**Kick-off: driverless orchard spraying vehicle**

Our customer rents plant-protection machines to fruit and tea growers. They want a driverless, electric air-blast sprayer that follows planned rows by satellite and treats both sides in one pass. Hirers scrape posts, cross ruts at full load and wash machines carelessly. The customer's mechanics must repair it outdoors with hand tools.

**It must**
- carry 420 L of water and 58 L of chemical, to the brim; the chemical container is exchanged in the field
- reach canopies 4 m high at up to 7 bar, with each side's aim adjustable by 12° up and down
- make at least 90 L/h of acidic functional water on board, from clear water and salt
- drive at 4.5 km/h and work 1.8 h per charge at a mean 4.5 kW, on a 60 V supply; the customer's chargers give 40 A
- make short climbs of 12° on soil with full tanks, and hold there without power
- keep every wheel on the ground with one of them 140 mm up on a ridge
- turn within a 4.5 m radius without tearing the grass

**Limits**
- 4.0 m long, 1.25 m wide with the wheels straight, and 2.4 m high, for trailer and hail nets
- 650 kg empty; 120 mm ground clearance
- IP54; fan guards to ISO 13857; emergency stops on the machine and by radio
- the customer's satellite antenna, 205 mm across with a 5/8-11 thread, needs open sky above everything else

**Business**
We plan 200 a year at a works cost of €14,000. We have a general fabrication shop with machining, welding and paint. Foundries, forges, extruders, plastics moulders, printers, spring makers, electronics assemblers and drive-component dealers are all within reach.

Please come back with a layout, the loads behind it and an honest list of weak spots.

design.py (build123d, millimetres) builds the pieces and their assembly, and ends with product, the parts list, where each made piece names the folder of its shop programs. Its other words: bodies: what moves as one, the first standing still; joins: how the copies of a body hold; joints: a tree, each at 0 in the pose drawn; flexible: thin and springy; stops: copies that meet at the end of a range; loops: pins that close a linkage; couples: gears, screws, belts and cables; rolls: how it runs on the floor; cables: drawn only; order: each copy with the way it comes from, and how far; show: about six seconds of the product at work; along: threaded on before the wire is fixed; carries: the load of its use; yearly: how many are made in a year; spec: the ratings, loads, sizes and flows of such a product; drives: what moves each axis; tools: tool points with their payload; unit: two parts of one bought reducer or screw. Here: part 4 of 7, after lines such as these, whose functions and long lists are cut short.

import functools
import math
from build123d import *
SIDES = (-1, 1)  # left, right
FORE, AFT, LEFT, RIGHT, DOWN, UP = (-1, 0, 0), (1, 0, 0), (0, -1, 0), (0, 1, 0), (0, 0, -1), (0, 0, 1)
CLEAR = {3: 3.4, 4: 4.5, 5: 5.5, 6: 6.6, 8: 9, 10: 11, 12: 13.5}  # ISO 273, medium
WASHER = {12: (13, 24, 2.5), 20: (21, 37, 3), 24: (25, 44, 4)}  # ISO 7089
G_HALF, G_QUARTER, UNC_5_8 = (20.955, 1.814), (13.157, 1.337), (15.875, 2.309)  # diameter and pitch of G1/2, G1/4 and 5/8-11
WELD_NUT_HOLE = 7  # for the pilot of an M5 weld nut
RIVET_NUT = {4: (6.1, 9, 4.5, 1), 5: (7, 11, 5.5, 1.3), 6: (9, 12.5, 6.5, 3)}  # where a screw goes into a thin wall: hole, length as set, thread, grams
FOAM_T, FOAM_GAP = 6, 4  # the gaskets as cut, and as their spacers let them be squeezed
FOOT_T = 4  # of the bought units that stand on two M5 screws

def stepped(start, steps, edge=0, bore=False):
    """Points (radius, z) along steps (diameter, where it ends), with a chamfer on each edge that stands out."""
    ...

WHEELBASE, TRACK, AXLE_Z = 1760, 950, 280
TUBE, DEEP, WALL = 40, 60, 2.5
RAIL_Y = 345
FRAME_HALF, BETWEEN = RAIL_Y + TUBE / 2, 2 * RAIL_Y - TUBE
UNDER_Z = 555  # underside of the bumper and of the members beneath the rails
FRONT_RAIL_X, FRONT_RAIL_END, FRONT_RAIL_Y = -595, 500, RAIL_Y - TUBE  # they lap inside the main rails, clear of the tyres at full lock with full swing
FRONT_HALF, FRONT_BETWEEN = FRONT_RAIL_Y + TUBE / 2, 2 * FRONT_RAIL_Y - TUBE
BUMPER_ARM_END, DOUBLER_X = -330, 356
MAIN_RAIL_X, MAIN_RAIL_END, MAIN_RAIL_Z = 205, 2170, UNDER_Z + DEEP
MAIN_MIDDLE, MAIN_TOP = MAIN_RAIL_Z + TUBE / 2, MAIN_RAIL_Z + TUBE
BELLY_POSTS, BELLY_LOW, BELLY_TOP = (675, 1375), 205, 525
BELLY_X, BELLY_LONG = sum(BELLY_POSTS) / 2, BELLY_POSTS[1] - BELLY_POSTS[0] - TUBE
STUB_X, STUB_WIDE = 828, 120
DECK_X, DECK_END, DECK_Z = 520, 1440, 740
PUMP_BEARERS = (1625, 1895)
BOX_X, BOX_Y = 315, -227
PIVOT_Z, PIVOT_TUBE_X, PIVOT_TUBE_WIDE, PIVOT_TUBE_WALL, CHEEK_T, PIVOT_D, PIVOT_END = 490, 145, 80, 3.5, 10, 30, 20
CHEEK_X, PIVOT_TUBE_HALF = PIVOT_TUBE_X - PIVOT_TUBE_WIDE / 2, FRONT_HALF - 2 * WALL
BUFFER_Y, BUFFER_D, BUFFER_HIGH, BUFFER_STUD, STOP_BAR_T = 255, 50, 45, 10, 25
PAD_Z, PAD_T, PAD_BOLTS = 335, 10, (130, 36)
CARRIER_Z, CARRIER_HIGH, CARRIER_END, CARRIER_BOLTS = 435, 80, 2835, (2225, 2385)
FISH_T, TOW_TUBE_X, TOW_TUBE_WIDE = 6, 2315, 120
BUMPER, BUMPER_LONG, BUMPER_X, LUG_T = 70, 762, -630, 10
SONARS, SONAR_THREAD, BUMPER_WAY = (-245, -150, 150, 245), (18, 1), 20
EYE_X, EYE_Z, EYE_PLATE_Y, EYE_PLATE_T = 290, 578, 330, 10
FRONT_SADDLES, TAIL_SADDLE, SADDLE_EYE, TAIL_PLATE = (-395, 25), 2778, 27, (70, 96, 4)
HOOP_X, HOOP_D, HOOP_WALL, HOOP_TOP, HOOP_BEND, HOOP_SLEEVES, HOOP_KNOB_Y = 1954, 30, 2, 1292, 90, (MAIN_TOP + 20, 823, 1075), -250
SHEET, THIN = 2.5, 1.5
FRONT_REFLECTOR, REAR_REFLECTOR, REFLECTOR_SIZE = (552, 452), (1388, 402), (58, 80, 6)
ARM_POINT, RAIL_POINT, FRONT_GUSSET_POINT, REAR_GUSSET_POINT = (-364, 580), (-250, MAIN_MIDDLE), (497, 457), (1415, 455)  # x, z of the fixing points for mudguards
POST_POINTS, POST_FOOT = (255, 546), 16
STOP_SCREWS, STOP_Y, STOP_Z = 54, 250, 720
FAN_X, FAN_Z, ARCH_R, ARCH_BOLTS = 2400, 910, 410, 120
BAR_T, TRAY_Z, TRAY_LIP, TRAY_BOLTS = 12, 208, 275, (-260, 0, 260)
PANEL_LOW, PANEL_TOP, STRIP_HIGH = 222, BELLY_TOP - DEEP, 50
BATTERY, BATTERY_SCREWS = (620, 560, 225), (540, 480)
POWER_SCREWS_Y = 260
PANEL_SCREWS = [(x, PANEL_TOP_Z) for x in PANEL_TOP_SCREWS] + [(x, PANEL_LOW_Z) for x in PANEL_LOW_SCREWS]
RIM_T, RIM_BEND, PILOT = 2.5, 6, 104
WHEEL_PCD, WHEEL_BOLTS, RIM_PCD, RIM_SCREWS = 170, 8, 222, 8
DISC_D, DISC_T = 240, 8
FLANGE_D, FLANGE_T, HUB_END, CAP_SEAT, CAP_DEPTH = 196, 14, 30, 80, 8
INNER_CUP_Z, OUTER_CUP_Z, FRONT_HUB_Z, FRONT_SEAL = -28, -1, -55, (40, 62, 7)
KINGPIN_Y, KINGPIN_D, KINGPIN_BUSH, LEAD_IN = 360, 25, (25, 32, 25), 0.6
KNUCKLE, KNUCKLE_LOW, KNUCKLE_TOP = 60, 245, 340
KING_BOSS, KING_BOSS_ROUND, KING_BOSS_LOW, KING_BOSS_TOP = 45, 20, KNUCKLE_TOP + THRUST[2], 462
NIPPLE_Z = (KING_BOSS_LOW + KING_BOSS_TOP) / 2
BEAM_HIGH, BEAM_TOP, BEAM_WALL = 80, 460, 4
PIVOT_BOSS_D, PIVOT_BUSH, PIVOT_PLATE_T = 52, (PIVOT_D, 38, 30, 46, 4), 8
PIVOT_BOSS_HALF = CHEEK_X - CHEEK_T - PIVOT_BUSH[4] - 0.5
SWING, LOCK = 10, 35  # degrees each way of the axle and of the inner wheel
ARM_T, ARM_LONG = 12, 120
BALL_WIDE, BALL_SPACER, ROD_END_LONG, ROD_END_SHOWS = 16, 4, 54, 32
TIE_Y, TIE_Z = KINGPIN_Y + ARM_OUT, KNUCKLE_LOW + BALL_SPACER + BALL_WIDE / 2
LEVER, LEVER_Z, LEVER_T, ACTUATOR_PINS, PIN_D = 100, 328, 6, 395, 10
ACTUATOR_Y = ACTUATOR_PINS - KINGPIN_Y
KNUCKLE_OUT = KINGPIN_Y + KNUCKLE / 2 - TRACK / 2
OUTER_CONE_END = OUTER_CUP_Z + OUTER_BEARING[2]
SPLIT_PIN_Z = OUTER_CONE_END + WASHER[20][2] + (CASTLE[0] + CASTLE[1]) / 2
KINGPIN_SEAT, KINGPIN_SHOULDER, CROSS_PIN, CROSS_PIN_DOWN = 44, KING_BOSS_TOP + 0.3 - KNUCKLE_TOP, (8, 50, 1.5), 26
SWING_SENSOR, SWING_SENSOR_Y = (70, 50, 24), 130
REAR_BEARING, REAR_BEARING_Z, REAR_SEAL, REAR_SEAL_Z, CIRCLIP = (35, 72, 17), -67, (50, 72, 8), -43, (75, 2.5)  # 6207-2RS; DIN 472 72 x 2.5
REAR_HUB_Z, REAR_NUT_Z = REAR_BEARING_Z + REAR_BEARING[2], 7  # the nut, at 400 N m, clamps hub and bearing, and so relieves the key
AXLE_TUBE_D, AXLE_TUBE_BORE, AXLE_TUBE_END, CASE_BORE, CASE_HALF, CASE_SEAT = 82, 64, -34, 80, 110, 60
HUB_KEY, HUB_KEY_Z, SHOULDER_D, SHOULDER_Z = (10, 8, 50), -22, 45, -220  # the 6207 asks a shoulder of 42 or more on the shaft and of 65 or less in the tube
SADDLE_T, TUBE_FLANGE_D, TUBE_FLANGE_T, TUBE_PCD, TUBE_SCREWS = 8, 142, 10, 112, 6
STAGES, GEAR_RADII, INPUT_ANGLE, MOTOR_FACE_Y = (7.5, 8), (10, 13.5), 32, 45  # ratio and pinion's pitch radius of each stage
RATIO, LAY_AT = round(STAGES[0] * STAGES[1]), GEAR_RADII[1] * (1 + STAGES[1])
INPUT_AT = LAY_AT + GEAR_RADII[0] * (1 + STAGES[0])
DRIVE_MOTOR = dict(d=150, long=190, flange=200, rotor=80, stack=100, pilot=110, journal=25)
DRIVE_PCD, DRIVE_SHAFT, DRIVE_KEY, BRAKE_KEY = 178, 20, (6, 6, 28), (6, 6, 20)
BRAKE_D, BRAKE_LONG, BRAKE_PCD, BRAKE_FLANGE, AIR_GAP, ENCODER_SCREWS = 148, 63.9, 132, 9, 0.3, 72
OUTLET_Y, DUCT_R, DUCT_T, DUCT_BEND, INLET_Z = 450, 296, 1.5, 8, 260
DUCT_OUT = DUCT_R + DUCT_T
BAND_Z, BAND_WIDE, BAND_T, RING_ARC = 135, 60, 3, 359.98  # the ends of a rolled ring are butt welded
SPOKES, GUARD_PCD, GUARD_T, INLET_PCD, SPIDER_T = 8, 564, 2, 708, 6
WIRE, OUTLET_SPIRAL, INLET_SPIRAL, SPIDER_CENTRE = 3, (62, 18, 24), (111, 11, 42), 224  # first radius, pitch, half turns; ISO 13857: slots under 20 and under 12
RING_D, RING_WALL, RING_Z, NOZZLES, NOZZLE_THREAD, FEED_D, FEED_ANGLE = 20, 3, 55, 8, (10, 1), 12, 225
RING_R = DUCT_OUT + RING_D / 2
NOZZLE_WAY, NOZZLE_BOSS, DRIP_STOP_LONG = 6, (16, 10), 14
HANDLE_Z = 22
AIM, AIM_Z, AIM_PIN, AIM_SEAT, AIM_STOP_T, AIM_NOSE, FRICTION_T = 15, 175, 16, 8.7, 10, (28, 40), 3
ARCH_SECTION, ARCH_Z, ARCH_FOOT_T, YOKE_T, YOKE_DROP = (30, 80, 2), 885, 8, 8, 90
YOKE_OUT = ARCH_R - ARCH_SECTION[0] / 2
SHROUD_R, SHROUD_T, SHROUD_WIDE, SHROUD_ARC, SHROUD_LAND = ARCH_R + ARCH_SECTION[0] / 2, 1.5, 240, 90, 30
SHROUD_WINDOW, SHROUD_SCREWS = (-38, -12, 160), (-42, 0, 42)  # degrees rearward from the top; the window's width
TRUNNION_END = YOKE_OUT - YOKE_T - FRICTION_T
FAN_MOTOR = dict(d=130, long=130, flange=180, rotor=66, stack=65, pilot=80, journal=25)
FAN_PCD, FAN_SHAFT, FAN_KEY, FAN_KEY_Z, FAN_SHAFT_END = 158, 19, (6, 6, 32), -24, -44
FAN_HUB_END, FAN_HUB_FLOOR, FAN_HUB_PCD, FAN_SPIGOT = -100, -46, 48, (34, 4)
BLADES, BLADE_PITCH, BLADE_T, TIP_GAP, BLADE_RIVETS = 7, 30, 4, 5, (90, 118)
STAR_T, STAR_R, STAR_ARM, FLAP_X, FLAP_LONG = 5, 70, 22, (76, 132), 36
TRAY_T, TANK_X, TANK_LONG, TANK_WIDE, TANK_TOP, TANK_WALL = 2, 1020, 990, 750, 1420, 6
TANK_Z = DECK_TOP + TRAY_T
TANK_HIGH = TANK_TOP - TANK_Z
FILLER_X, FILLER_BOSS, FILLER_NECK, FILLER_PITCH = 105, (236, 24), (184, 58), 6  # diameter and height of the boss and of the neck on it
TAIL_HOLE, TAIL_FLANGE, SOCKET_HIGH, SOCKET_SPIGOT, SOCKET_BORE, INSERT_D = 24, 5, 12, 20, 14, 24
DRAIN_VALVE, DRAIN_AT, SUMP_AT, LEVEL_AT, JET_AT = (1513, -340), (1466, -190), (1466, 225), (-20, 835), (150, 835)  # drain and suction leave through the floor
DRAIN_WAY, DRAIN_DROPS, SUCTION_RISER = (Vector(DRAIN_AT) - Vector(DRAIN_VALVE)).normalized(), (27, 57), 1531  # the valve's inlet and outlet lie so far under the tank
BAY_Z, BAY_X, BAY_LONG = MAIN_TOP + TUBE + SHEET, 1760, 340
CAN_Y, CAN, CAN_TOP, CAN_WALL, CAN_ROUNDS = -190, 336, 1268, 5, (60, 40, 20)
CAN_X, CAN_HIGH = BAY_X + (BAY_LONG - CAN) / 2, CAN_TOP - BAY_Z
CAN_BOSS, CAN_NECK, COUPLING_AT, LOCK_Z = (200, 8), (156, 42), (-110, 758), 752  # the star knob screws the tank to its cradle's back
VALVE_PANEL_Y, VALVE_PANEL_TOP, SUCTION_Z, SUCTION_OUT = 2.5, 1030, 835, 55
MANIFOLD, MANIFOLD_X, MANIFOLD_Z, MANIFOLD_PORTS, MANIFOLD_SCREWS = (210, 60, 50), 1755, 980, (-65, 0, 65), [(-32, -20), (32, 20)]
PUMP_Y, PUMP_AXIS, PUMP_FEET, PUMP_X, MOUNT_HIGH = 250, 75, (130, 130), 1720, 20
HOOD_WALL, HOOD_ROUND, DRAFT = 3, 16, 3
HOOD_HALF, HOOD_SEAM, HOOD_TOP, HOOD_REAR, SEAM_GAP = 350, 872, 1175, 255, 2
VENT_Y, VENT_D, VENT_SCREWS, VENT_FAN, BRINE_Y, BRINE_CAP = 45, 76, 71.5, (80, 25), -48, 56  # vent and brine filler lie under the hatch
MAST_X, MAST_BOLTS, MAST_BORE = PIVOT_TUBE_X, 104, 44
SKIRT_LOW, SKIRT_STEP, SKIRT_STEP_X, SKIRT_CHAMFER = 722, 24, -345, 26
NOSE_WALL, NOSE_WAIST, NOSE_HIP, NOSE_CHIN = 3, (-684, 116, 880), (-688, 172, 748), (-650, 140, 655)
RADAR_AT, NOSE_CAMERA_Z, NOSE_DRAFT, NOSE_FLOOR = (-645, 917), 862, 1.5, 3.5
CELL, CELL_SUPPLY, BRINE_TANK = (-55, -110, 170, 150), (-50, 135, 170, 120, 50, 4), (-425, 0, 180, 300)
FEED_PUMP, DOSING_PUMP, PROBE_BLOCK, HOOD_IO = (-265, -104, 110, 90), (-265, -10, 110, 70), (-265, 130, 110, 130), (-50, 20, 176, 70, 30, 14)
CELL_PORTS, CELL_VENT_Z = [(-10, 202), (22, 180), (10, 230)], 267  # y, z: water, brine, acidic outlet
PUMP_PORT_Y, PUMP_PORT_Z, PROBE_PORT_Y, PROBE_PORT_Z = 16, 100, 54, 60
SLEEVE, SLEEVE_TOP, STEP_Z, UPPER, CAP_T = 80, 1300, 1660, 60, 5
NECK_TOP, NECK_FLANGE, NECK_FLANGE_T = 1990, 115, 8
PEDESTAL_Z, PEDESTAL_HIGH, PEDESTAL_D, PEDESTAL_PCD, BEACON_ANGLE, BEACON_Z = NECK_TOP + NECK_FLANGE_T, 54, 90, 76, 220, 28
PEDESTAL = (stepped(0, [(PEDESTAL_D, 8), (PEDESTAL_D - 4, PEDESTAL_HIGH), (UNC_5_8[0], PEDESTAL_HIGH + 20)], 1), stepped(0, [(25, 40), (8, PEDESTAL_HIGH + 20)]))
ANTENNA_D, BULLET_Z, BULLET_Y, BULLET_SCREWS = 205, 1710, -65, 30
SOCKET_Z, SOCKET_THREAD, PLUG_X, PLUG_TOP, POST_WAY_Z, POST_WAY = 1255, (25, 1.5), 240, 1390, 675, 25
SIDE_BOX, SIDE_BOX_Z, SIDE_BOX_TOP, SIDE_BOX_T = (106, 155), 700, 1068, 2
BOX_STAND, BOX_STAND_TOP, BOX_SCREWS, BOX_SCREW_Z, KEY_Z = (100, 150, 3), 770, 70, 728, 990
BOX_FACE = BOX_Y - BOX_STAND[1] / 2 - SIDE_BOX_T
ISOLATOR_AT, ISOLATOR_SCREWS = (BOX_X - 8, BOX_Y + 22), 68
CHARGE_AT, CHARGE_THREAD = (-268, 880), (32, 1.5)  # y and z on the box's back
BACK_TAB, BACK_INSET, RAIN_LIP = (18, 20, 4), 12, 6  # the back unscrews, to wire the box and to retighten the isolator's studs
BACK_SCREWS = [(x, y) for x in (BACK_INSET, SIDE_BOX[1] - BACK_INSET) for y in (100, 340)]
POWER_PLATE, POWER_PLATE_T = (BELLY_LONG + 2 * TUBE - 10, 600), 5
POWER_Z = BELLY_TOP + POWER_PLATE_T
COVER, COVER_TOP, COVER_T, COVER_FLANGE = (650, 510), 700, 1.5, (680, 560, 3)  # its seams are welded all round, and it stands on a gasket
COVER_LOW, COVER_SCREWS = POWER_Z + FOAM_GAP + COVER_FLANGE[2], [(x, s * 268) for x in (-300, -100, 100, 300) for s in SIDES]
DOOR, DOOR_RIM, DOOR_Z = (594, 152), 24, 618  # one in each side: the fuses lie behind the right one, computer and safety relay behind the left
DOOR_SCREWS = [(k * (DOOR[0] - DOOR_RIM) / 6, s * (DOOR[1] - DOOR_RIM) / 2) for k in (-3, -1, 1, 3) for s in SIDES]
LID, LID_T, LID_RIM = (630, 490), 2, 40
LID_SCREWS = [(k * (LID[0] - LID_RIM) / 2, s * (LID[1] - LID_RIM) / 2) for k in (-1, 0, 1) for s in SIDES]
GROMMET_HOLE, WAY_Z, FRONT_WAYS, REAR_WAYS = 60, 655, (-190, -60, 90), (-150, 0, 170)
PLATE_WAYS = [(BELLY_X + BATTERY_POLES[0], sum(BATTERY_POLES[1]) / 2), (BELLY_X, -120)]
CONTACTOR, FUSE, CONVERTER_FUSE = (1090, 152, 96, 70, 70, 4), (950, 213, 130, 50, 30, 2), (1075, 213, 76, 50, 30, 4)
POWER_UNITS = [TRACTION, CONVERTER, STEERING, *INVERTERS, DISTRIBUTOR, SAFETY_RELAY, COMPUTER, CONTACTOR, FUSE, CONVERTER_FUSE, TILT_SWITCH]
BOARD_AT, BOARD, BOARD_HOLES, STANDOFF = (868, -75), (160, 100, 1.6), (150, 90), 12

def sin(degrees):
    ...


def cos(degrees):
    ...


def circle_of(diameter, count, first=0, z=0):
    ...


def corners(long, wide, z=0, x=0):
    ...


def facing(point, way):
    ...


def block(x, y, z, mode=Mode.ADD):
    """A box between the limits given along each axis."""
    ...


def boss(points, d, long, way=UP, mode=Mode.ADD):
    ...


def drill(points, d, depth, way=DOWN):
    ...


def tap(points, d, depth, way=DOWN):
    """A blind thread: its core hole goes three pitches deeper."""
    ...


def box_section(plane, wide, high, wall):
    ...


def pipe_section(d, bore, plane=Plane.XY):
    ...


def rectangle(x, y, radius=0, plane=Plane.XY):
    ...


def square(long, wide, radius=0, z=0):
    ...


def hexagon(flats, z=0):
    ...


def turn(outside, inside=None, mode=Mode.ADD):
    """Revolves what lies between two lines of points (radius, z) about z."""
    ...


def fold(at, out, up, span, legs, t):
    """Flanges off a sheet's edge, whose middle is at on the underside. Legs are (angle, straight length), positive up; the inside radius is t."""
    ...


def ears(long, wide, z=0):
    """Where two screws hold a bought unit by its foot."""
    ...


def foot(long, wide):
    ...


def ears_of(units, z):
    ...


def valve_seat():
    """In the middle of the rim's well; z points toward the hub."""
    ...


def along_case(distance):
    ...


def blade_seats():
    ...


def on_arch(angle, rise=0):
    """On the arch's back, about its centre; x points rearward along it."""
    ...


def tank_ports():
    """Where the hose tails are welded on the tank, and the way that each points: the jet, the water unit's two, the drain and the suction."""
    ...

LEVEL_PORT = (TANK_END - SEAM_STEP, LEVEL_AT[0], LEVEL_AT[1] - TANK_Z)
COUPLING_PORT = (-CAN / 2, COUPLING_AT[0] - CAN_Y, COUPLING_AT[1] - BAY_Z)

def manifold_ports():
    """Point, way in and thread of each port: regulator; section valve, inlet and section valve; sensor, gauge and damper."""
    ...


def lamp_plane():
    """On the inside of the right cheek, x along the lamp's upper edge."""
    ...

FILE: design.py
def make_neck_flange():
    with BuildPart() as flange:
        extrude(pipe_section(NECK_FLANGE, 25), amount=NECK_FLANGE_T)
        drill(circle_of(PEDESTAL_PCD, 4, z=NECK_FLANGE_T), CLEAR[5], NECK_FLANGE_T)
    return flange.part


def make_pedestal():
    with BuildPart() as pedestal:
        turn(*PEDESTAL)
        tap(circle_of(PEDESTAL_PCD, 4), 5, 10, UP)
        drill([(0, 0, BEACON_Z)], 12, PEDESTAL_D, (cos(BEACON_ANGLE), sin(BEACON_ANGLE), 0))
    return pedestal.part


def make_beacon():
    with BuildPart() as lamp:
        turn([(6, -12), (6, 0), (16, 0), (16, 8), (13, 15), (7, 19)])
    return lamp.part


def make_antenna_base():
    with BuildPart() as base:
        turn([(52, 0), (52, 6), (ANTENNA_D / 2 - 6, 22), (ANTENNA_D / 2 - 6, 26)])
        drill([(0, 0, 0)], UNC_5_8[0], 22, UP)
    return base.part


def make_radome():
    with BuildPart() as dome:
        with BuildSketch(Plane.XZ) as section:
            Polygon((0, 0), (ANTENNA_D / 2, 0), (ANTENNA_D / 2, 44), (60, 49), (0, 49), align=None)
            fillet(section.vertices().sort_by_distance((ANTENNA_D / 2, 44, 0))[0], 6)
        revolve(axis=Axis.Z)
    return dome.part


def make_mast_camera(long):
    with BuildPart() as camera:
        turn([(10, -12), (10, 0), (31, 0), (31, long - 3), (28, long), (22, long), (20, long - 6), (9, long - 6), (6, long - 3)])
    return camera.part


def make_bullet_box():
    """The camera looks along z; x points at the mast."""
    reach = -BULLET_Y - UPPER / 2
    with BuildPart() as box:
        extrude(rectangle((-28, reach), (-29, 29), 6, Plane.XY.offset(-40)), amount=74)
        boss([(0, 12, -40)], 30, 14, DOWN)  # gland of the conduit
        drill([(reach, s * BULLET_SCREWS / 2, 0) for s in SIDES], 5, 14, FORE)
    return box.part


def make_bullet_barrel():
    with BuildPart() as barrel:
        turn(stepped(34, [(58, 128)], 2))
    return barrel.part


def make_bullet_hood():
    with BuildPart() as hood:
        turn(stepped(128, [(54, 140), (62, 176)], 1.5))
        turn([(12, 162), (26, 176)], mode=Mode.SUBTRACT)
    return hood.part


def make_mast_socket():
    with BuildPart() as socket:
        turn(stepped(-12, [(19, -4), (SOCKET_THREAD[0], 0), (36, 8), (28, 20)]))
        drill([(0, 0, 20)], 20, 10)
    return socket.part


def make_mast_plug():
    """It lies on the socket's axis z; its conduit leaves along y."""
    reach, high = PLUG_X - MAST_X - SLEEVE / 2, PLUG_TOP - SOCKET_Z
    with BuildPart() as plug:
        turn(stepped(8, [(40, 28), (32, reach)]))
        drill([(0, 0, 8)], 28, 12, UP)
        for d, low, top in ((48, -50, high - 62), (42, high - 62, high - 22), (32, high - 22, high)):
            boss([(0, low, reach)], d, top - low, RIGHT)
    return plug.part


# ---------------------------------------------------------------- side box

def make_box_stand():
    with BuildPart() as stand:
        extrude(box_section(Plane.XY, *BOX_STAND), amount=BOX_STAND_TOP - MAIN_TOP)
        drill([(s * BOX_SCREWS / 2, -BOX_STAND[1] / 2, BOX_SCREW_Z - MAIN_TOP) for s in SIDES], RIVET_NUT[6][0], BOX_STAND[2], RIGHT)
    return stand.part


def make_side_box():
    """It lies on its front face: x across the robot from the outer side, y up, z to the rear."""
    t, (deep, wide), high = SIDE_BOX_T, SIDE_BOX, SIDE_BOX_TOP - SIDE_BOX_Z
    x, y = ISOLATOR_AT[1] - BOX_FACE, ISOLATOR_AT[0] - BOX_X + deep / 2
    with BuildPart() as box:
        extrude(rectangle((2 * t, wide - 2 * t), (0, high - 2 * t)), amount=t)
        for u, way in ((2 * t, FORE), (wide - 2 * t, AFT)):
            fold((u, high / 2 - 1.25 * t, 0), way, UP, high - 2.5 * t, [(90, deep - 3 * t)], t)
        fold((wide / 2, high - 2 * t, 0), RIGHT, UP, wide - 5 * t, [(90, deep - 2 * t + RAIN_LIP)], t)
        drill([(0, BOX_SCREW_Z - SIDE_BOX_Z, deep / 2 + s * BOX_SCREWS / 2) for s in SIDES], CLEAR[6], t, AFT)
        drill([(0, KEY_Z - SIDE_BOX_Z, deep / 2 + 10)], 22.5, t, AFT)
        drill([(x, high, y)], 50, t, LEFT)
        drill([(x + s * ISOLATOR_SCREWS / 2, high, y) for s in SIDES], WELD_NUT_HOLE, t, LEFT)
    return box.part


def make_box_back():
    with BuildPart() as back:
        extrude(rectangle((0, SIDE_BOX[1]), (0, SIDE_BOX_TOP - SIDE_BOX_Z - SIDE_BOX_T - 0.5), 3), amount=SIDE_BOX_T)
        drill([(CHARGE_AT[0] - BOX_FACE, CHARGE_AT[1] - SIDE_BOX_Z, SIDE_BOX_T)], CHARGE_THREAD[0] + 0.5, SIDE_BOX_T)
        drill([(*p, SIDE_BOX_T) for p in BACK_SCREWS], CLEAR[5], SIDE_BOX_T)
    return back.part


def make_back_tab():
    """Its edge toward -x is welded to the box's side."""
    long, high, thick = BACK_TAB
    wall = SIDE_BOX_T - BACK_INSET
    with BuildPart() as tab:
        extrude(rectangle((wall, wall + long), (-high / 2, high / 2)), amount=thick)
        drill([(0, 0, thick)], 5, thick)
    return tab.part


def make_charging_socket():
    with BuildPart() as inlet:
        turn(stepped(-28, [(26, -14), (CHARGE_THREAD[0], 0), (44, 5), (38, 26)], 1))
    return inlet.part


def make_isolator():
    with BuildPart() as switch:
        extrude(square(62, ISOLATOR_SCREWS + 16, 12), amount=FOOT_T)
        turn(stepped(-35, [(48, 0), (56, 22), (48, 58)], 1))
        boss([(0, s * 13, -35) for s in SIDES], 10, 18, DOWN)  # studs
        drill([(0, s * ISOLATOR_SCREWS / 2, FOOT_T) for s in SIDES], CLEAR[5], FOOT_T)
        turn(stepped(40, [(22, 46), (14, 58)]), mode=Mode.SUBTRACT)
    return switch.part


def make_isolator_handle():
    with BuildPart() as handle:
        turn(stepped(58, [(44, 96), (34, 107)], 2))
        extrude(rectangle((-42, 42), (62, 92), 5, Plane.XZ), amount=13, both=True)
        turn(stepped(40, [(21.6, 46), (13.6, 58)]))  # spindle
    return handle.part


def make_key_switch():
    with BuildPart() as switch:
        turn([(10, -45), (10, -14), (11, -14), (11, 0), (14, 0), (14, 4), (11, 7)])
        block((-0.8, 0.8), (-5, 5), (2, 7), Mode.SUBTRACT)
    return switch.part


def make_panel_nut(d):
    with BuildPart() as nut:
        extrude(hexagon(d + 8), amount=6)
        drill([(0, 0, 6)], d, 6)
    return nut.part


# ---------------------------------------------------------------- electrics

def socket_places(long, wide, high, count):
    pairs = count // 2
    if pairs == 1:
        return [(s * (long - 70) / 2, 0, high) for s in SIDES]
    return [((long - 56) * (k / (pairs - 1) - 0.5), s * wide / 4, high) for k in range(pairs) for s in SIDES]


def make_unit(long, wide, high, count):
    """A sealed case on its foot, ribbed along its sides, with keyed sockets on top."""
    with BuildPart() as unit:
        foot(long, wide)
        extrude(square(long - 32, wide - 8, 4, FOOT_T), amount=high - FOOT_T)
        for z in range(12, high - 4, 12):
            block((20 - long / 2, long / 2 - 20), (-wide / 2, wide / 2), (z, z + 3))
        boss(socket_places(long, wide, high, count), 15, 10)
    return unit.part


def make_contactor():
    long, wide, high, count = CONTACTOR[2:]
    with BuildPart() as contactor:
        foot(long, wide)
        turn(stepped(FOOT_T, [(wide - 2, high)], 2))
        boss(socket_places(long, wide, high, count), 10, 10)
    return contactor.part


def make_power_plate():
    with BuildPart() as plate:
        extrude(square(*POWER_PLATE, 10), amount=-POWER_PLATE_T)
        local = lambda points: [(p[0] - BELLY_X, p[1], 0) for p in points]
        drill(corners(BELLY_POSTS[1] - BELLY_POSTS[0], 2 * POWER_SCREWS_Y), CLEAR[6], POWER_PLATE_T)
        drill(local(ears_of(POWER_UNITS, 0)) + [(*p, 0) for p in COVER_SCREWS], 5, POWER_PLATE_T)
        drill(local([(x, y + BOARD_AT[1]) for x, y, _ in corners(*BOARD_HOLES, x=BOARD_AT[0])]), 3, POWER_PLATE_T)
        drill(local(PLATE_WAYS), GROMMET_HOLE, POWER_PLATE_T)
    return plate.part


def make_power_cover():
    t, high = COVER_T, COVER_TOP - COVER_LOW
    long, wide = COVER[0] - 4 * t, COVER[1] - 2 * t
    with BuildPart() as cover:
        extrude(square(long, wide), amount=-t)
        for s, ways in zip(SIDES, (FRONT_WAYS, REAR_WAYS)):
            fold((s * long / 2, 0, -t), (s, 0, 0), UP, wide, [(-90, high - 2 * t)], t)
            drill([(s * COVER[0] / 2, y, WAY_Z - COVER_TOP) for y in ways], GROMMET_HOLE, t, (-s, 0, 0))
        extrude(lid_window(), amount=-t, mode=Mode.SUBTRACT)
        drill([(*p, 0) for p in LID_SCREWS], RIVET_NUT[5][0], t)
    return cover.part


def door_window():
    return square(DOOR[0] - 2 * DOOR_RIM, DOOR[1] - 2 * DOOR_RIM, 15)


def make_cover_side():
    """About the middle of its door; y up."""
    with BuildPart() as side:
        with BuildSketch() as figure:
            add(rectangle((-COVER[0] / 2, COVER[0] / 2), (COVER_LOW - DOOR_Z, COVER_TOP - DOOR_Z)))
            fillet(figure.vertices().group_by(Axis.Y)[-1], 2 * COVER_T)
        extrude(amount=COVER_T)
        extrude(door_window(), amount=COVER_T, mode=Mode.SUBTRACT)
        drill([(*p, COVER_T) for p in DOOR_SCREWS], RIVET_NUT[5][0], COVER_T)
    return side.part


def pierced(size, thick, screws, d, window=None):
    """A lid, or with a window its frame or gasket."""
    with BuildPart() as plate:
        extrude(square(*size, 10), amount=thick)
        if window:
            extrude(window, amount=thick, mode=Mode.SUBTRACT)
        drill([(*p, thick) for p in screws], d, thick)
    return plate.part


def cover_floor():
    return square(COVER[0] - 10, COVER[1] - 10, 5)


def make_cover_flange():
    return pierced(COVER_FLANGE[:2], COVER_FLANGE[2], COVER_SCREWS, CLEAR[5], cover_floor())


def make_cover_gasket():
    return pierced(COVER_FLANGE[:2], FOAM_T, COVER_SCREWS, 11, cover_floor())


def make_power_door():
    return pierced(DOOR, LID_T, DOOR_SCREWS, CLEAR[5])


def make_door_gasket():
    return pierced(DOOR, FOAM_T, DOOR_SCREWS, 11, door_window())


def lid_window():
    return square(LID[0] - 2 * LID_RIM, LID[1] - 2 * LID_RIM, 20)


def make_power_lid():
    """With the tank lifted off on its tray, it opens the box to change a unit, and leaves the cables in their grommets."""
    return pierced(LID, LID_T, LID_SCREWS, CLEAR[5])


def make_lid_gasket():
    return pierced(LID, FOAM_T, LID_SCREWS, 11, lid_window())


def make_standoff():
    with BuildPart() as standoff:
        extrude(hexagon(5.5), amount=STANDOFF)
        boss([(0, 0, 0)], 3, 6, DOWN)
        drill([(0, 0, STANDOFF)], 3, 7)
    return standoff.part


def make_controller_board():
    with BuildPart() as board:
        extrude(square(*BOARD[:2], 3), amount=BOARD[2])
        drill(corners(*BOARD_HOLES, BOARD[2]), 3.2, BOARD[2])
    return board.part

# ---------------------------------------------------------------- where the copies stand; left before right

def upright(x, y, z, thick):
    """Stands a flat piece along the robot, with its middle at y."""
    return Pos(x, y + thick / 2, z) * Rot(90, 0, 0)


def crosswise(x, z, thick):
    """Stands a flat piece across the robot, with its middle at x."""
    return Pos(x - thick / 2, 0, z) * Plane.YZ.location


def outward(x, y, z, side):
    return Plane((x, side * y, z), x_dir=AFT, z_dir=(0, side, 0)).location


SADDLES = [(x, FRONT_RAIL_Y, MAIN_MIDDLE, 0) for x in FRONT_SADDLES] + [(TAIL_SADDLE, RAIL_Y, CARRIER_Z + CARRIER_HIGH / 2, TAIL_PLATE[2])]  # and the plate under the screw's head
FIXING_POINTS = [outward(x, y, z, s) for (x, z), y in (
    (ARM_POINT, FRONT_HALF), (RAIL_POINT, FRONT_HALF), (FRONT_GUSSET_POINT, FRAME_HALF - 2.5 * SHEET), (REAR_GUSSET_POINT, FRAME_HALF + SHEET),
    *[((x, z), FRAME_HALF) for z in POST_POINTS for x in BELLY_POSTS]) for s in SIDES]
ARCH_FEET = [(FAN_X - ARCH_R, MAIN_TOP), (FAN_X + ARCH_R, CARRIER_Z + CARRIER_HIGH)]
WHEELS = [outward(x, TRACK / 2, AXLE_Z, s) for x in (0, WHEELBASE) for s in SIDES]
FRONT_WHEELS, REAR_WHEELS = WHEELS[:2], WHEELS[2:]
KINGPINS = [Pos(0, s * KINGPIN_Y, 0) for s in SIDES]
BALLS = [Pos(-ARM_LONG, s * TIE_Y, TIE_Z) for s in SIDES]
ACTUATOR_EYES = [Pos(LEVER, y, LEVER_Z) for y in (ACTUATOR_Y, -KINGPIN_Y)]
ON_BEAM = Pos(TUBE / 2, SWING_SENSOR_Y, BEAM_TOP - BEAM_HIGH / 2) * Plane.YZ.location
GEARBOX = outward(WHEELBASE, 0, AXLE_Z, 1)
LAY_SHAFT, MOTOR = GEARBOX * Pos(*along_case(LAY_AT), 0), GEARBOX * Pos(*along_case(INPUT_AT), MOTOR_FACE_Y)
BRAKE = MOTOR * Pos(0, 0, DRIVE_MOTOR["long"])
BUFFER_SEATS = [Pos(0, 0, PIVOT_Z) * Rot(s * SWING, 0, 0) * Pos(0, s * BUFFER_Y, BEAM_TOP + BUFFER_HIGH - PIVOT_Z) for s in SIDES]  # they lean, so that the beam meets each buffer squarely
FLIP = Rot(180, 0, 0)
HEADS = [Plane((FAN_X, s * OUTLET_Y, FAN_Z), x_dir=(s, 0, 0), z_dir=(0, -s, 0)).location for s in SIDES]
FAN_MOTORS = [head * Pos(0, 0, INLET_Z + SPIDER_T) for head in HEADS]
BLADE_STARS = [motor * Pos(0, 0, FAN_HUB_END - STAR_T) for motor in FAN_MOTORS]
RINGS = [head * Pos(0, 0, RING_Z) * Rot(0, 0, angle) for head, angle in zip(HEADS, (0, 90))]  # both are fed from the rear
RING_INLETS = [ring * Rot(0, 0, FEED_ANGLE) * Plane((RING_R + RING_D / 2, 0, 0), x_dir=UP, z_dir=AFT).location for ring in RINGS]
NOZZLE_SEATS = [head * Rot(0, 0, (k + 0.5) * 360 / NOZZLES) * Pos(RING_R, 0, RING_Z - RING_D / 2) * FLIP for k in range(NOZZLES) for head in HEADS]
AIM_PIVOTS = [(FAN_X, s * (OUTLET_Y - AIM_Z), FAN_Z) for s in SIDES]
STOP_BOXES = [Pos(BOX_X, STOP_Y, MAIN_TOP) * Rot(0, 0, 90), Pos(FAN_X + ARCH_R + ARCH_SECTION[0] / 2, 0, STOP_Z) * Plane.YZ.location]
TANK = Pos(TANK_X, 0, TANK_Z)
TANK_TAILS = [TANK * Plane(point, x_dir=-DRAIN_WAY if way == DOWN else UP, z_dir=way).location for point, way in tank_ports()]
FILLER, CAN_FILLER = TANK * Pos(FILLER_X, 0, TANK_HIGH + FILLER_BOSS[1]), Pos(CAN_X, CAN_Y, CAN_TOP + CAN_BOSS[1])
TANK_SOCKETS = [TANK * facing(LEVEL_PORT, AFT), Pos(CAN_X, CAN_Y, BAY_Z) * Plane(COUPLING_PORT, x_dir=RIGHT, z_dir=FORE).location]
LEVEL_SENSOR, COUPLING = (place * Pos(0, 0, SOCKET_HIGH) for place in TANK_SOCKETS)
DRAIN = Plane((*DRAIN_VALVE, TANK_Z), x_dir=DRAIN_WAY, z_dir=UP).location
PUMP = Pos(PUMP_X, PUMP_Y, BAY_Z + MOUNT_HIGH)
ON_MANIFOLD = outward(MANIFOLD_X, VALVE_PANEL_Y, MANIFOLD_Z, 1)
PORTS = [ON_MANIFOLD * Plane(point, x_dir=LEFT if way == AFT else AFT, z_dir=-Vector(way)).location for point, way, _ in manifold_ports()]
SECTION_PORTS = PORTS[1:4:2]
NOSE_SENSORS = [Pos(x, 0, z) * Plane((0, 0, 0), x_dir=RIGHT, z_dir=FORE).location for x, z in (RADAR_AT, (NOSE_WAIST[0] + 1, NOSE_CAMERA_Z))]
LAMPS = [Plane(*[Vector(v.X, s * v.Y, v.Z) for v in (lamp_plane().origin, lamp_plane().x_dir, lamp_plane().z_dir)]).location for s in SIDES]
VENT_LOW = HOOD_TOP - HOOD_WALL - VENT_FAN[1]
FEED_OUTLET, CELL_VENT = Pos(FEED_PUMP[0], FEED_PUMP[1] - PUMP_PORT_Y, SKIRT_LOW + PUMP_PORT_Z), Pos(*CELL[:2], SKIRT_LOW + CELL_VENT_Z)
PROBE_INLET, PROBE_OUTLET = (Pos(PROBE_BLOCK[0], PROBE_BLOCK[1] + s * PROBE_PORT_Y, SKIRT_LOW + PROBE_PORT_Z) for s in SIDES)
def on_mast(z):
    return Pos(MAST_X, 0, z)


BULLET = Plane((MAST_X, BULLET_Y, BULLET_Z), x_dir=RIGHT, z_dir=FORE).location
MAST_SOCKET = Pos(MAST_X + SLEEVE / 2, 0, SOCKET_Z) * Plane.YZ.location
CHARGING_SOCKET = facing((BOX_X + SIDE_BOX[0] / 2, *CHARGE_AT), AFT)
KEY_SWITCH = outward(BOX_X + 10, -BOX_FACE, KEY_Z, -1)
BOX_BACK = Pos(BOX_X + SIDE_BOX[0] / 2 - SIDE_BOX_T, BOX_FACE, SIDE_BOX_Z) * Plane.YZ.location
DOORS = [Plane((BELLY_X, s * COVER[1] / 2, DOOR_Z), x_dir=(-s, 0, 0), z_dir=(0, s, 0)).location for s in SIDES]
def on_plate(unit):
    return Pos(*unit[:2], POWER_Z)

PLACES = {
    # frame
    "Main rail": [Pos(MAIN_RAIL_X, s * RAIL_Y, MAIN_MIDDLE) for s in SIDES],
    "Front rail": [Pos(FRONT_RAIL_X, s * FRONT_RAIL_Y, MAIN_MIDDLE) for s in SIDES],
    "Bumper arm": [Pos(FRONT_RAIL_X, s * FRONT_RAIL_Y, UNDER_Z + DEEP / 2) for s in SIDES],
    "Rail doubler": [Pos(DOUBLER_X, s * RAIL_Y, UNDER_Z + DEEP / 2) for s in SIDES],
    "Belly rail": [Pos(BELLY_X, s * RAIL_Y, BELLY_TOP - DEEP / 2) for s in SIDES],
    "Axle brace": [Pos(BELLY_POSTS[1] + TUBE / 2, s * RAIL_Y, BELLY_TOP - DEEP / 2) for s in SIDES],
    "Deck rail": [Pos(DECK_X, s * RAIL_Y, DECK_Z + TUBE / 2) for s in SIDES],
    "Belly post": [Pos(x, s * RAIL_Y, BELLY_LOW) * Rot(0, 0, 90 + 90 * s) for x in BELLY_POSTS for s in SIDES],
    "Belly stub": [Pos(STUB_X, s * RAIL_Y, BELLY_TOP) for s in SIDES],
    "Deck post": [Pos(x, s * RAIL_Y, MAIN_TOP) for x in (DECK_X + TUBE / 2, *BELLY_POSTS) for s in SIDES],
    "Axle post": [Pos(WHEELBASE, s * RAIL_Y, PAD_Z + PAD_T) for s in SIDES],
    "Drop post": [Pos(MAIN_RAIL_END - TUBE / 2, s * RAIL_Y, CARRIER_Z) for s in SIDES],
    "Cross tube": [Pos(x, 0, DECK_Z + TUBE / 2) for x in (DECK_X + TUBE / 2, DECK_END - TUBE / 2)],
    "Front cross tube": [Pos(FRONT_RAIL_X + TUBE / 2, 0, MAIN_RAIL_Z - TUBE / 2)],
    "Belly cross tube": [Pos(x, 0, BELLY_TOP - TUBE / 2) for x in BELLY_POSTS],
    "Box bearer": [Pos(BOX_X, 0, MAIN_MIDDLE)],
    "Arch bearer": [Pos(x, 0, z - TUBE / 2) for x, z in ARCH_FEET],
    "Pivot tube": [Pos(s * PIVOT_TUBE_X, 0, UNDER_Z + DEEP / 2) for s in SIDES],
    "Pump bearer": [Pos(x, 0, MAIN_TOP + TUBE / 2) for x in PUMP_BEARERS],
    "Bumper lug": [Pos(BUMPER_X, -RAIL_Y, UNDER_Z - LUG_T), Pos(BUMPER_X, RAIL_Y, UNDER_Z) * FLIP],
    "Front cheek": [crosswise(CHEEK_T / 2 - CHEEK_X, PIVOT_Z, CHEEK_T)],
    "Rear cheek": [crosswise(CHEEK_X - CHEEK_T / 2, PIVOT_Z, CHEEK_T)],
    "Stop bar": BUFFER_SEATS,
    "Tray bar": [Pos(x, 0, TRAY_Z + SHEET) for x in BELLY_POSTS],
    "Axle pad": [Pos(WHEELBASE, s * RAIL_Y, PAD_Z) for s in SIDES],
    "Fish plate": [upright(MAIN_RAIL_END, s * (FRAME_HALF + FISH_T / 2), CARRIER_Z + CARRIER_HIGH / 2, FISH_T) for s in SIDES],
    "Eye plate": [upright(EYE_X, s * (EYE_PLATE_Y + EYE_PLATE_T / 2), EYE_Z, EYE_PLATE_T) for s in SIDES],
    "Front gusset": [upright(BELLY_POSTS[0] - TUBE / 2, s * (FRAME_HALF - 3 * SHEET), BELLY_TOP, SHEET) for s in SIDES],
    "Rear gusset": [upright(BELLY_POSTS[1] + TUBE / 2, s * (FRAME_HALF + SHEET / 2), BELLY_TOP, SHEET) for s in SIDES],
    "Panel strip": [upright(BELLY_X, s * (FRAME_HALF - THIN - SHEET / 2), PANEL_TOP, SHEET) for s in SIDES],
    "End wall": [crosswise(BELLY_X + s * (BELLY_LONG / 2 + TUBE - 8), TRAY_Z + SHEET + BAR_T, THIN) for s in SIDES],
    "Guard hoop": [Pos(HOOP_X, 0, MAIN_TOP)],
    "Hoop sleeve": [Pos(HOOP_X, s * RAIL_Y, z) for z in HOOP_SLEEVES for s in SIDES],
    "Hoop stud": [Pos(HOOP_X, HOOP_KNOB_Y, HOOP_TOP + HOOP_D / 2)],
    "Hoop handle": [Pos(HOOP_X, HOOP_KNOB_Y, HOOP_TOP + HOOP_D / 2 + 3)],
    "Carrier rail": [Pos(MAIN_RAIL_END, s * RAIL_Y, CARRIER_Z + CARRIER_HIGH / 2) for s in SIDES],
    "Tow tube": [Pos(TOW_TUBE_X, 0, CARRIER_Z - DEEP / 2)],
    "Tail plate": [outward(TAIL_SADDLE, FRAME_HALF, CARRIER_Z + CARRIER_HIGH / 2, s) for s in SIDES],
    "Carrier sleeve": [outward(x, BETWEEN / 2, CARRIER_Z + CARRIER_HIGH / 2, s) for x in CARRIER_BOLTS for s in SIDES],
    "Arch sleeve": [Pos(x, s * ARCH_BOLTS / 2, z - TUBE) for s in SIDES for x, z in ARCH_FEET],
    "Bumper sleeve": [Pos(BUMPER_X, s * RAIL_Y, UNDER_Z) for s in SIDES],
    "Saddle sleeve": [outward(x, y - TUBE / 2, z, s) for x, y, z, _ in SADDLES for s in SIDES],
    "Carrier bolt": [outward(x, FRAME_HALF + FISH_T, CARRIER_Z + CARRIER_HIGH / 2, s) for x in CARRIER_BOLTS for s in SIDES],
    "Carrier nut": [facing((x, s * BETWEEN / 2, CARRIER_Z + CARRIER_HIGH / 2), (0, -s, 0)) for x in CARRIER_BOLTS for s in SIDES],
    "Tow tube plug": [outward(TOW_TUBE_X, FRAME_HALF, CARRIER_Z - DEEP / 2, s) for s in SIDES],
    "Carrier plug": [Pos(CARRIER_END, s * RAIL_Y, CARRIER_Z + CARRIER_HIGH / 2) * Plane.YZ.location for s in SIDES],
    "Bumper": [Pos(BUMPER_X, 0, UNDER_Z + BUMPER / 2)],
    "Bumper plug": [outward(BUMPER_X, BUMPER_LONG / 2, UNDER_Z + BUMPER / 2, s) for s in SIDES],
    "Bumper bolt": [Pos(BUMPER_X, s * RAIL_Y, UNDER_Z + BUMPER) for s in SIDES],
    "Bumper grommet": [Pos(BUMPER_X, 0, UNDER_Z + WALL) * FLIP],
    "Sonar": [facing((BUMPER_X - BUMPER / 2, y, UNDER_Z + BUMPER / 2), FORE) for y in SONARS],
    "Lashing eye": [outward(EYE_X, EYE_PLATE_Y + EYE_PLATE_T, EYE_Z, s) for s in SIDES],
    "Cable saddle": [outward(x, TUBE / 2 - y, z, -s) for x, y, z, _ in SADDLES for s in SIDES],
    "Saddle screw": [outward(x, y + TUBE / 2 + plate, z, s) for x, y, z, plate in SADDLES for s in SIDES],
    "Reflector": [outward(x, y, z, s) for (x, z), y in ((FRONT_REFLECTOR, FRAME_HALF - 2.5 * SHEET), (REAR_REFLECTOR, FRAME_HALF + SHEET)) for s in SIDES],
    "Fixing nut": FIXING_POINTS,
    "Fixing screw": FIXING_POINTS,
    "Post foot": [Pos(x, s * RAIL_Y, BELLY_LOW) * FLIP for x in BELLY_POSTS for s in SIDES],
    # belly box
    "Battery tray": [Pos(BELLY_X, 0, TRAY_Z)],
    "Tray bolt": [facing((x, y, TRAY_Z), DOWN) for x in BELLY_POSTS for y in TRAY_BOLTS],
    "Battery": [Pos(BELLY_X, 0, TRAY_Z + SHEET)],
    "Battery screw": [facing(p, DOWN) for p in corners(*BATTERY_SCREWS, TRAY_Z, BELLY_X)],
    "Belly panel": [upright(BELLY_X, s * (FRAME_HALF - THIN / 2), PANEL_LOW, THIN) for s in SIDES],
    "Panel nut": [outward(x, FRAME_HALF - THIN, z, s) for x, z in PANEL_SCREWS for s in SIDES],
    "Panel screw": [outward(x, FRAME_HALF, z, s) for x, z in PANEL_SCREWS for s in SIDES],
    # wheels
    "Tyre": [Pos(x, s * TRACK / 2, AXLE_Z) * Rot(90, 0, 0) * Rot(0, 0, 270) for x in (0, WHEELBASE) for s in SIDES],
    "Outer rim": [wheel * Pos(0, 0, RIM_T) for wheel in WHEELS],
    "Tyre valve": [wheel * Pos(0, 0, RIM_T) * valve_seat() for wheel in WHEELS],
    "Inner rim": [wheel * FLIP * Pos(0, 0, RIM_T) for wheel in WHEELS],
    "Wheel disc": [wheel * Pos(0, 0, RIM_T) for wheel in WHEELS],
    "Rim screw": [wheel * facing(p, DOWN) for p in circle_of(RIM_PCD, RIM_SCREWS, 180 / WHEEL_BOLTS, -RIM_T) for wheel in WHEELS],
    "Wheel bolt": [wheel * Pos(p) for p in circle_of(WHEEL_PCD, WHEEL_BOLTS, z=RIM_T + DISC_T) for wheel in WHEELS],
    "Grease cap": [wheel * Pos(0, 0, HUB_END) for wheel in WHEELS],
    "Front hub": FRONT_WHEELS,
    "Inner cup": [wheel * Pos(0, 0, INNER_CUP_Z) * FLIP for wheel in FRONT_WHEELS],
    "Inner cone": [wheel * Pos(0, 0, INNER_CUP_Z) * FLIP for wheel in FRONT_WHEELS],
    "Outer cup": [wheel * Pos(0, 0, OUTER_CUP_Z) for wheel in FRONT_WHEELS],
    "Outer cone": [wheel * Pos(0, 0, OUTER_CUP_Z) for wheel in FRONT_WHEELS],
    "Front seal": [wheel * Pos(0, 0, FRONT_HUB_Z + 1) for wheel in FRONT_WHEELS],
    "Spindle washer": [wheel * Pos(0, 0, OUTER_CONE_END) for wheel in FRONT_WHEELS],
    "Spindle nut": [wheel * Pos(0, 0, OUTER_CONE_END + WASHER[20][2]) for wheel in FRONT_WHEELS],
    "Split pin": [wheel * Pos(0, 0, SPLIT_PIN_Z) * Rot(0, 90, 0) for wheel in FRONT_WHEELS],
    # front axle
    "Axle beam": [Pos(0, 0, BEAM_TOP - BEAM_HIGH / 2)],
    "Kingpin boss": [KINGPINS[0] * Pos(0, 0, KING_BOSS_TOP) * FLIP, KINGPINS[1] * Pos(0, 0, KING_BOSS_LOW)],
    "Pivot boss": [facing((0, 0, PIVOT_Z), AFT)],
    "Pivot plate": [crosswise(s * (TUBE + PIVOT_PLATE_T) / 2, PIVOT_Z, PIVOT_PLATE_T) for s in SIDES],
    "Actuator post": [Pos(0, ACTUATOR_Y + 35, LEVER_Z + LEVER_T / 2)],
    "Actuator tab": [Pos(0, ACTUATOR_Y, LEVER_Z - LEVER_T / 2)],
    "Pivot bush": [facing((s * (PIVOT_BOSS_HALF + PIVOT_BUSH[4]), 0, PIVOT_Z), (-s, 0, 0)) for s in SIDES],
    "Pivot pin": [facing((0, 0, PIVOT_Z), AFT)],
    "Pivot washer": [facing((CHEEK_X, 0, PIVOT_Z), AFT)],
    "Pivot nut": [facing((CHEEK_X + WASHER[PIVOT_END][2], 0, PIVOT_Z), AFT)],
    "Axle buffer": [seat * FLIP for seat in BUFFER_SEATS],
    "Kingpin bush": [kingpin * Pos(0, 0, z) for z in (KING_BOSS_LOW, KING_BOSS_TOP - KINGPIN_BUSH[2]) for kingpin in KINGPINS],
    "Knuckle": [kingpin * Pos(0, 0, AXLE_Z) * Rot(0, 0, 180 * k) for k, kingpin in enumerate(KINGPINS)],
    "Steering arm": [KINGPINS[0] * Pos(0, 0, KNUCKLE_LOW) * FLIP, KINGPINS[1] * Pos(0, 0, KNUCKLE_LOW - ARM_T)],
    "Actuator lever": [KINGPINS[0] * Pos(0, 0, LEVER_Z - LEVER_T / 2)],
    "Kingpin": [kingpin * Pos(0, 0, KNUCKLE_TOP) for kingpin in KINGPINS],
    "Cross pin": [kingpin * Plane((0, 0, KNUCKLE_TOP - CROSS_PIN_DOWN), x_dir=UP, z_dir=AFT).location for kingpin in KINGPINS],
    "Thrust ring": [kingpin * Pos(0, 0, KNUCKLE_TOP) for kingpin in KINGPINS],
    "Thrust washer": [kingpin * Pos(0, 0, KING_BOSS_LOW - 3) for kingpin in KINGPINS],
    "Kingpin seal": [kingpin * Pos(0, 0, KNUCKLE_TOP) for kingpin in KINGPINS],
    "Grease nipple": [kingpin * facing((-KING_BOSS / 2, 0, NIPPLE_Z), FORE) for kingpin in KINGPINS],
    "Kingpin washer": [kingpin * Pos(0, 0, KNUCKLE_TOP + KINGPIN_SHOULDER) for kingpin in KINGPINS],
    "Kingpin nut": [kingpin * Pos(0, 0, KNUCKLE_TOP + KINGPIN_SHOULDER + WASHER[20][2]) for kingpin in KINGPINS],
    "Stub axle": FRONT_WHEELS,
    "Stub washer": [wheel * Pos(0, 0, KNUCKLE_OUT - KNUCKLE) * FLIP for wheel in FRONT_WHEELS],
    "Stub nut": [wheel * Pos(0, 0, KNUCKLE_OUT - KNUCKLE - WASHER[20][2]) * FLIP for wheel in FRONT_WHEELS],
    "Tie rod": [facing((-ARM_LONG, 0, TIE_Z), RIGHT)],
    "Rod end": [BALLS[0], BALLS[1] * Rot(0, 0, 180)],
    "Rod end ball": BALLS,
    "Jam nut": [outward(-ARM_LONG, TIE_Y - ROD_END_SHOWS, TIE_Z, s) for s in SIDES],
    "Ball spacer": [ball * Pos(0, 0, -BALL_WIDE / 2 - BALL_SPACER) for ball in BALLS],
    "Ball bolt": [ball * Pos(0, 0, BALL_WIDE / 2) for ball in BALLS],
    "Ball nut": [ball * Pos(0, 0, KNUCKLE_LOW - ARM_T - TIE_Z) * FLIP for ball in BALLS],
    "Steering actuator": [ACTUATOR_EYES[0]],
    "Actuator rod": [ACTUATOR_EYES[1]],
    "Swing sensor": [ON_BEAM],
    "Swing screw": [ON_BEAM * Pos(p) for p in ears(*SWING_SENSOR[:2], FOOT_T)],
    "Clevis pin": [eye * Pos(0, 0, 14) for eye in ACTUATOR_EYES],
    "Pin clip": [eye * Pos(0, 0, -15.5) for eye in ACTUATOR_EYES],
    # rear axle
    "Gearbox": [GEARBOX],
    "Side gear": [wheel * Pos(0, 0, -TRACK / 2) for wheel in REAR_WHEELS],
    "Crown wheel": [GEARBOX],
    "Lay shaft": [LAY_SHAFT],
    "Input pinion": [MOTOR],
    "Axle tube": REAR_WHEELS,
    "Tube flange": [outward(WHEELBASE, CASE_HALF, AXLE_Z, s) for s in SIDES],
    "Tube screw": [outward(WHEELBASE, CASE_HALF, AXLE_Z, s) * Pos(p) for p in circle_of(TUBE_PCD, TUBE_SCREWS, z=TUBE_FLANGE_T) for s in SIDES],
    "Saddle cheek": [upright(WHEELBASE, s * RAIL_Y + k * 22, AXLE_Z, SADDLE_T) for k in SIDES for s in SIDES],
    "Saddle plate": [Pos(WHEELBASE, s * RAIL_Y, PAD_Z - SADDLE_T) for s in SIDES],
    "Saddle bolt": [facing((x, y + s * RAIL_Y, z), DOWN) for x, y, z in corners(*PAD_BOLTS, PAD_Z - SADDLE_T, WHEELBASE) for s in SIDES],
    "Half shaft": REAR_WHEELS,
    "Hub key": [wheel * Pos(REAR_BEARING[0] / 2 - 5, 0, HUB_KEY_Z) for wheel in REAR_WHEELS],
    "Bearing outer ring": [wheel * Pos(0, 0, REAR_BEARING_Z) for wheel in REAR_WHEELS],
    "Bearing inner ring": [wheel * Pos(0, 0, REAR_BEARING_Z) for wheel in REAR_WHEELS],
    "Circlip": [wheel * Pos(0, 0, REAR_HUB_Z) for wheel in REAR_WHEELS],
    "Rear seal": [wheel * Pos(0, 0, REAR_SEAL_Z + REAR_SEAL[2]) * FLIP for wheel in REAR_WHEELS],
    "Rear hub": REAR_WHEELS,
    "Hub washer": [wheel * Pos(0, 0, REAR_NUT_Z) for wheel in REAR_WHEELS],
    "Hub nut": [wheel * Pos(0, 0, REAR_NUT_Z + WASHER[24][2]) for wheel in REAR_WHEELS],
    "Drive motor": [MOTOR],
    "Drive stator": [MOTOR],
    "Drive motor bearing": [MOTOR * Pos(0, 0, z) for z in (3, DRIVE_MOTOR["long"] - 20)],
    "Drive rotor": [MOTOR],
    "Drive key": [MOTOR * Pos(DRIVE_SHAFT / 2 - 3.5, 0, -25)],
    "Drive motor screw": [MOTOR * Pos(p) for p in circle_of(DRIVE_PCD, 4, 30, 10)],
    "Brake key": [BRAKE * Pos(DRIVE_SHAFT / 2 - 3.5, 0, BRAKE_FLANGE + 13)],
    "Brake": [BRAKE],
    "Brake disc": [BRAKE * Pos(0, 0, BRAKE_FLANGE)],
    "Brake screw": [BRAKE * Pos(p) for p in circle_of(BRAKE_PCD, 3, 90, BRAKE_LONG)],
    "Motor encoder": [BRAKE * Pos(0, 0, BRAKE_LONG)],
    "Encoder screw": [BRAKE * Pos(p) for p in circle_of(ENCODER_SCREWS, 2, z=BRAKE_LONG + 3)],
    # fan arch
    "Arch foot": [Pos(x, 0, z) for x, z in ARCH_FEET],
    "Fan arch": [Pos(FAN_X, 0, ARCH_Z)],
    "Fan yoke": [crosswise(FAN_X + s * (YOKE_OUT - YOKE_T / 2), FAN_Z, YOKE_T) for s in SIDES],
    "Arch shroud": [Pos(FAN_X, 0, ARCH_Z)],
    "Shroud nut": [Pos(FAN_X, 0, ARCH_Z) * on_arch(angle) for angle in SHROUD_SCREWS],
    "Shroud screw": [Pos(FAN_X, 0, ARCH_Z) * on_arch(angle, SHROUD_T) for angle in SHROUD_SCREWS],
    "Arch bolt": [Pos(x, s * ARCH_BOLTS / 2, z + ARCH_FOOT_T) for x, z in ARCH_FEET for s in SIDES],
    "Arch nut": [Pos(x, s * ARCH_BOLTS / 2, z - TUBE) * FLIP for x, z in ARCH_FEET for s in SIDES],
    "Stop box": STOP_BOXES,
    "Stop button": [box * Pos(0, 0, 53) for box in STOP_BOXES],
    "Stop nut": [box * Pos(s * STOP_SCREWS / 2, 0, 0) for s in SIDES for box in STOP_BOXES],
    "Stop screw": [box * Pos(s * STOP_SCREWS / 2, 0, 4) for s in SIDES for box in STOP_BOXES],
    # fan heads
    "Fan duct": HEADS,
    "Duct band": [head * Pos(0, 0, BAND_Z) * Rot(0, 0, 270) for head in HEADS],
    "Trunnion": [head * facing((s * (DUCT_OUT + BAND_T), 0, AIM_Z), (s, 0, 0)) for s in SIDES for head in HEADS],
    "Aim stop": [head * Plane((-DUCT_OUT - BAND_T, AIM_STOP_T / 2, AIM_Z), x_dir=FORE, z_dir=LEFT).location for head in HEADS],
    "Nozzle ring": RINGS,
    "Ring inlet": RING_INLETS,
    "Nozzle boss": NOZZLE_SEATS,
    "Drip stop": [seat * Pos(0, 0, NOZZLE_BOSS[1]) for seat in NOZZLE_SEATS],
    "Duct stud": [head * facing((0, DUCT_OUT, HANDLE_Z), RIGHT) for head in HEADS],
    "Duct handle": [head * facing((0, DUCT_OUT + 3, HANDLE_Z), RIGHT) for head in HEADS],
    "Nozzle": [seat * Pos(0, 0, NOZZLE_BOSS[1] + DRIP_STOP_LONG) for seat in NOZZLE_SEATS],
    "Guard star": [head * Pos(0, 0, -DUCT_T - GUARD_T) for head in HEADS],
    "Outlet spiral": [head * Pos(0, 0, WIRE / 2 - DUCT_T) for head in HEADS],
    "Guard screw": [head * Pos(p) * FLIP for p in circle_of(GUARD_PCD, SPOKES, z=-DUCT_T - GUARD_T) for head in HEADS],
    "Motor spider": [head * Pos(0, 0, INLET_Z) for head in HEADS],
    "Inlet spiral": [motor * Pos(0, 0, WIRE / 2) for motor in FAN_MOTORS],
    "Spider bolt": [head * Pos(p) for p in circle_of(INLET_PCD, SPOKES, z=INLET_Z + SPIDER_T) for head in HEADS],
    "Spider nut": [head * Pos(p) * FLIP for p in circle_of(INLET_PCD, SPOKES, z=INLET_Z - DUCT_T) for head in HEADS],
    "Fan motor": FAN_MOTORS,
    "Fan stator": FAN_MOTORS,
    "Fan motor bearing": [motor * Pos(0, 0, z) for z in (3, FAN_MOTOR["long"] - 20) for motor in FAN_MOTORS],
    "Fan rotor": FAN_MOTORS,
    "Fan motor screw": [motor * Pos(p) for p in circle_of(FAN_PCD, 4, 45, 10) for motor in FAN_MOTORS],
    "Fan motor nut": [motor * Pos(p) * FLIP for p in circle_of(FAN_PCD, 4, 45, -SPIDER_T) for motor in FAN_MOTORS],
    "Fan key": [motor * Pos(FAN_SHAFT / 2 - 3.5, 0, FAN_KEY_Z) for motor in FAN_MOTORS],
    "Fan hub": FAN_MOTORS,
    "End washer": [motor * Pos(0, 0, FAN_HUB_FLOOR - 3) for motor in FAN_MOTORS],
    "End screw": [motor * Pos(0, 0, FAN_HUB_FLOOR - 3) * FLIP for motor in FAN_MOTORS],
    "Blade star": BLADE_STARS,
    "Fan blade": [star * seat for seat in blade_seats() for star in BLADE_STARS],
    "Blade rivet": [star * seat * Pos(x, 0, BLADE_T) for seat in blade_seats() for x in BLADE_RIVETS for star in BLADE_STARS],
    "Star screw": [star * Pos(p) * FLIP for p in circle_of(FAN_HUB_PCD, 4, 45) for star in BLADE_STARS],
    "Friction washer": [Pos(p) * facing((s * TRUNNION_END, 0, 0), (s, 0, 0)) for s in SIDES for p in AIM_PIVOTS],
    "Shoulder screw": [Pos(p) * facing((AIM_SEAT - TRUNNION_END - 20, 0, 0), FORE) for p in AIM_PIVOTS],
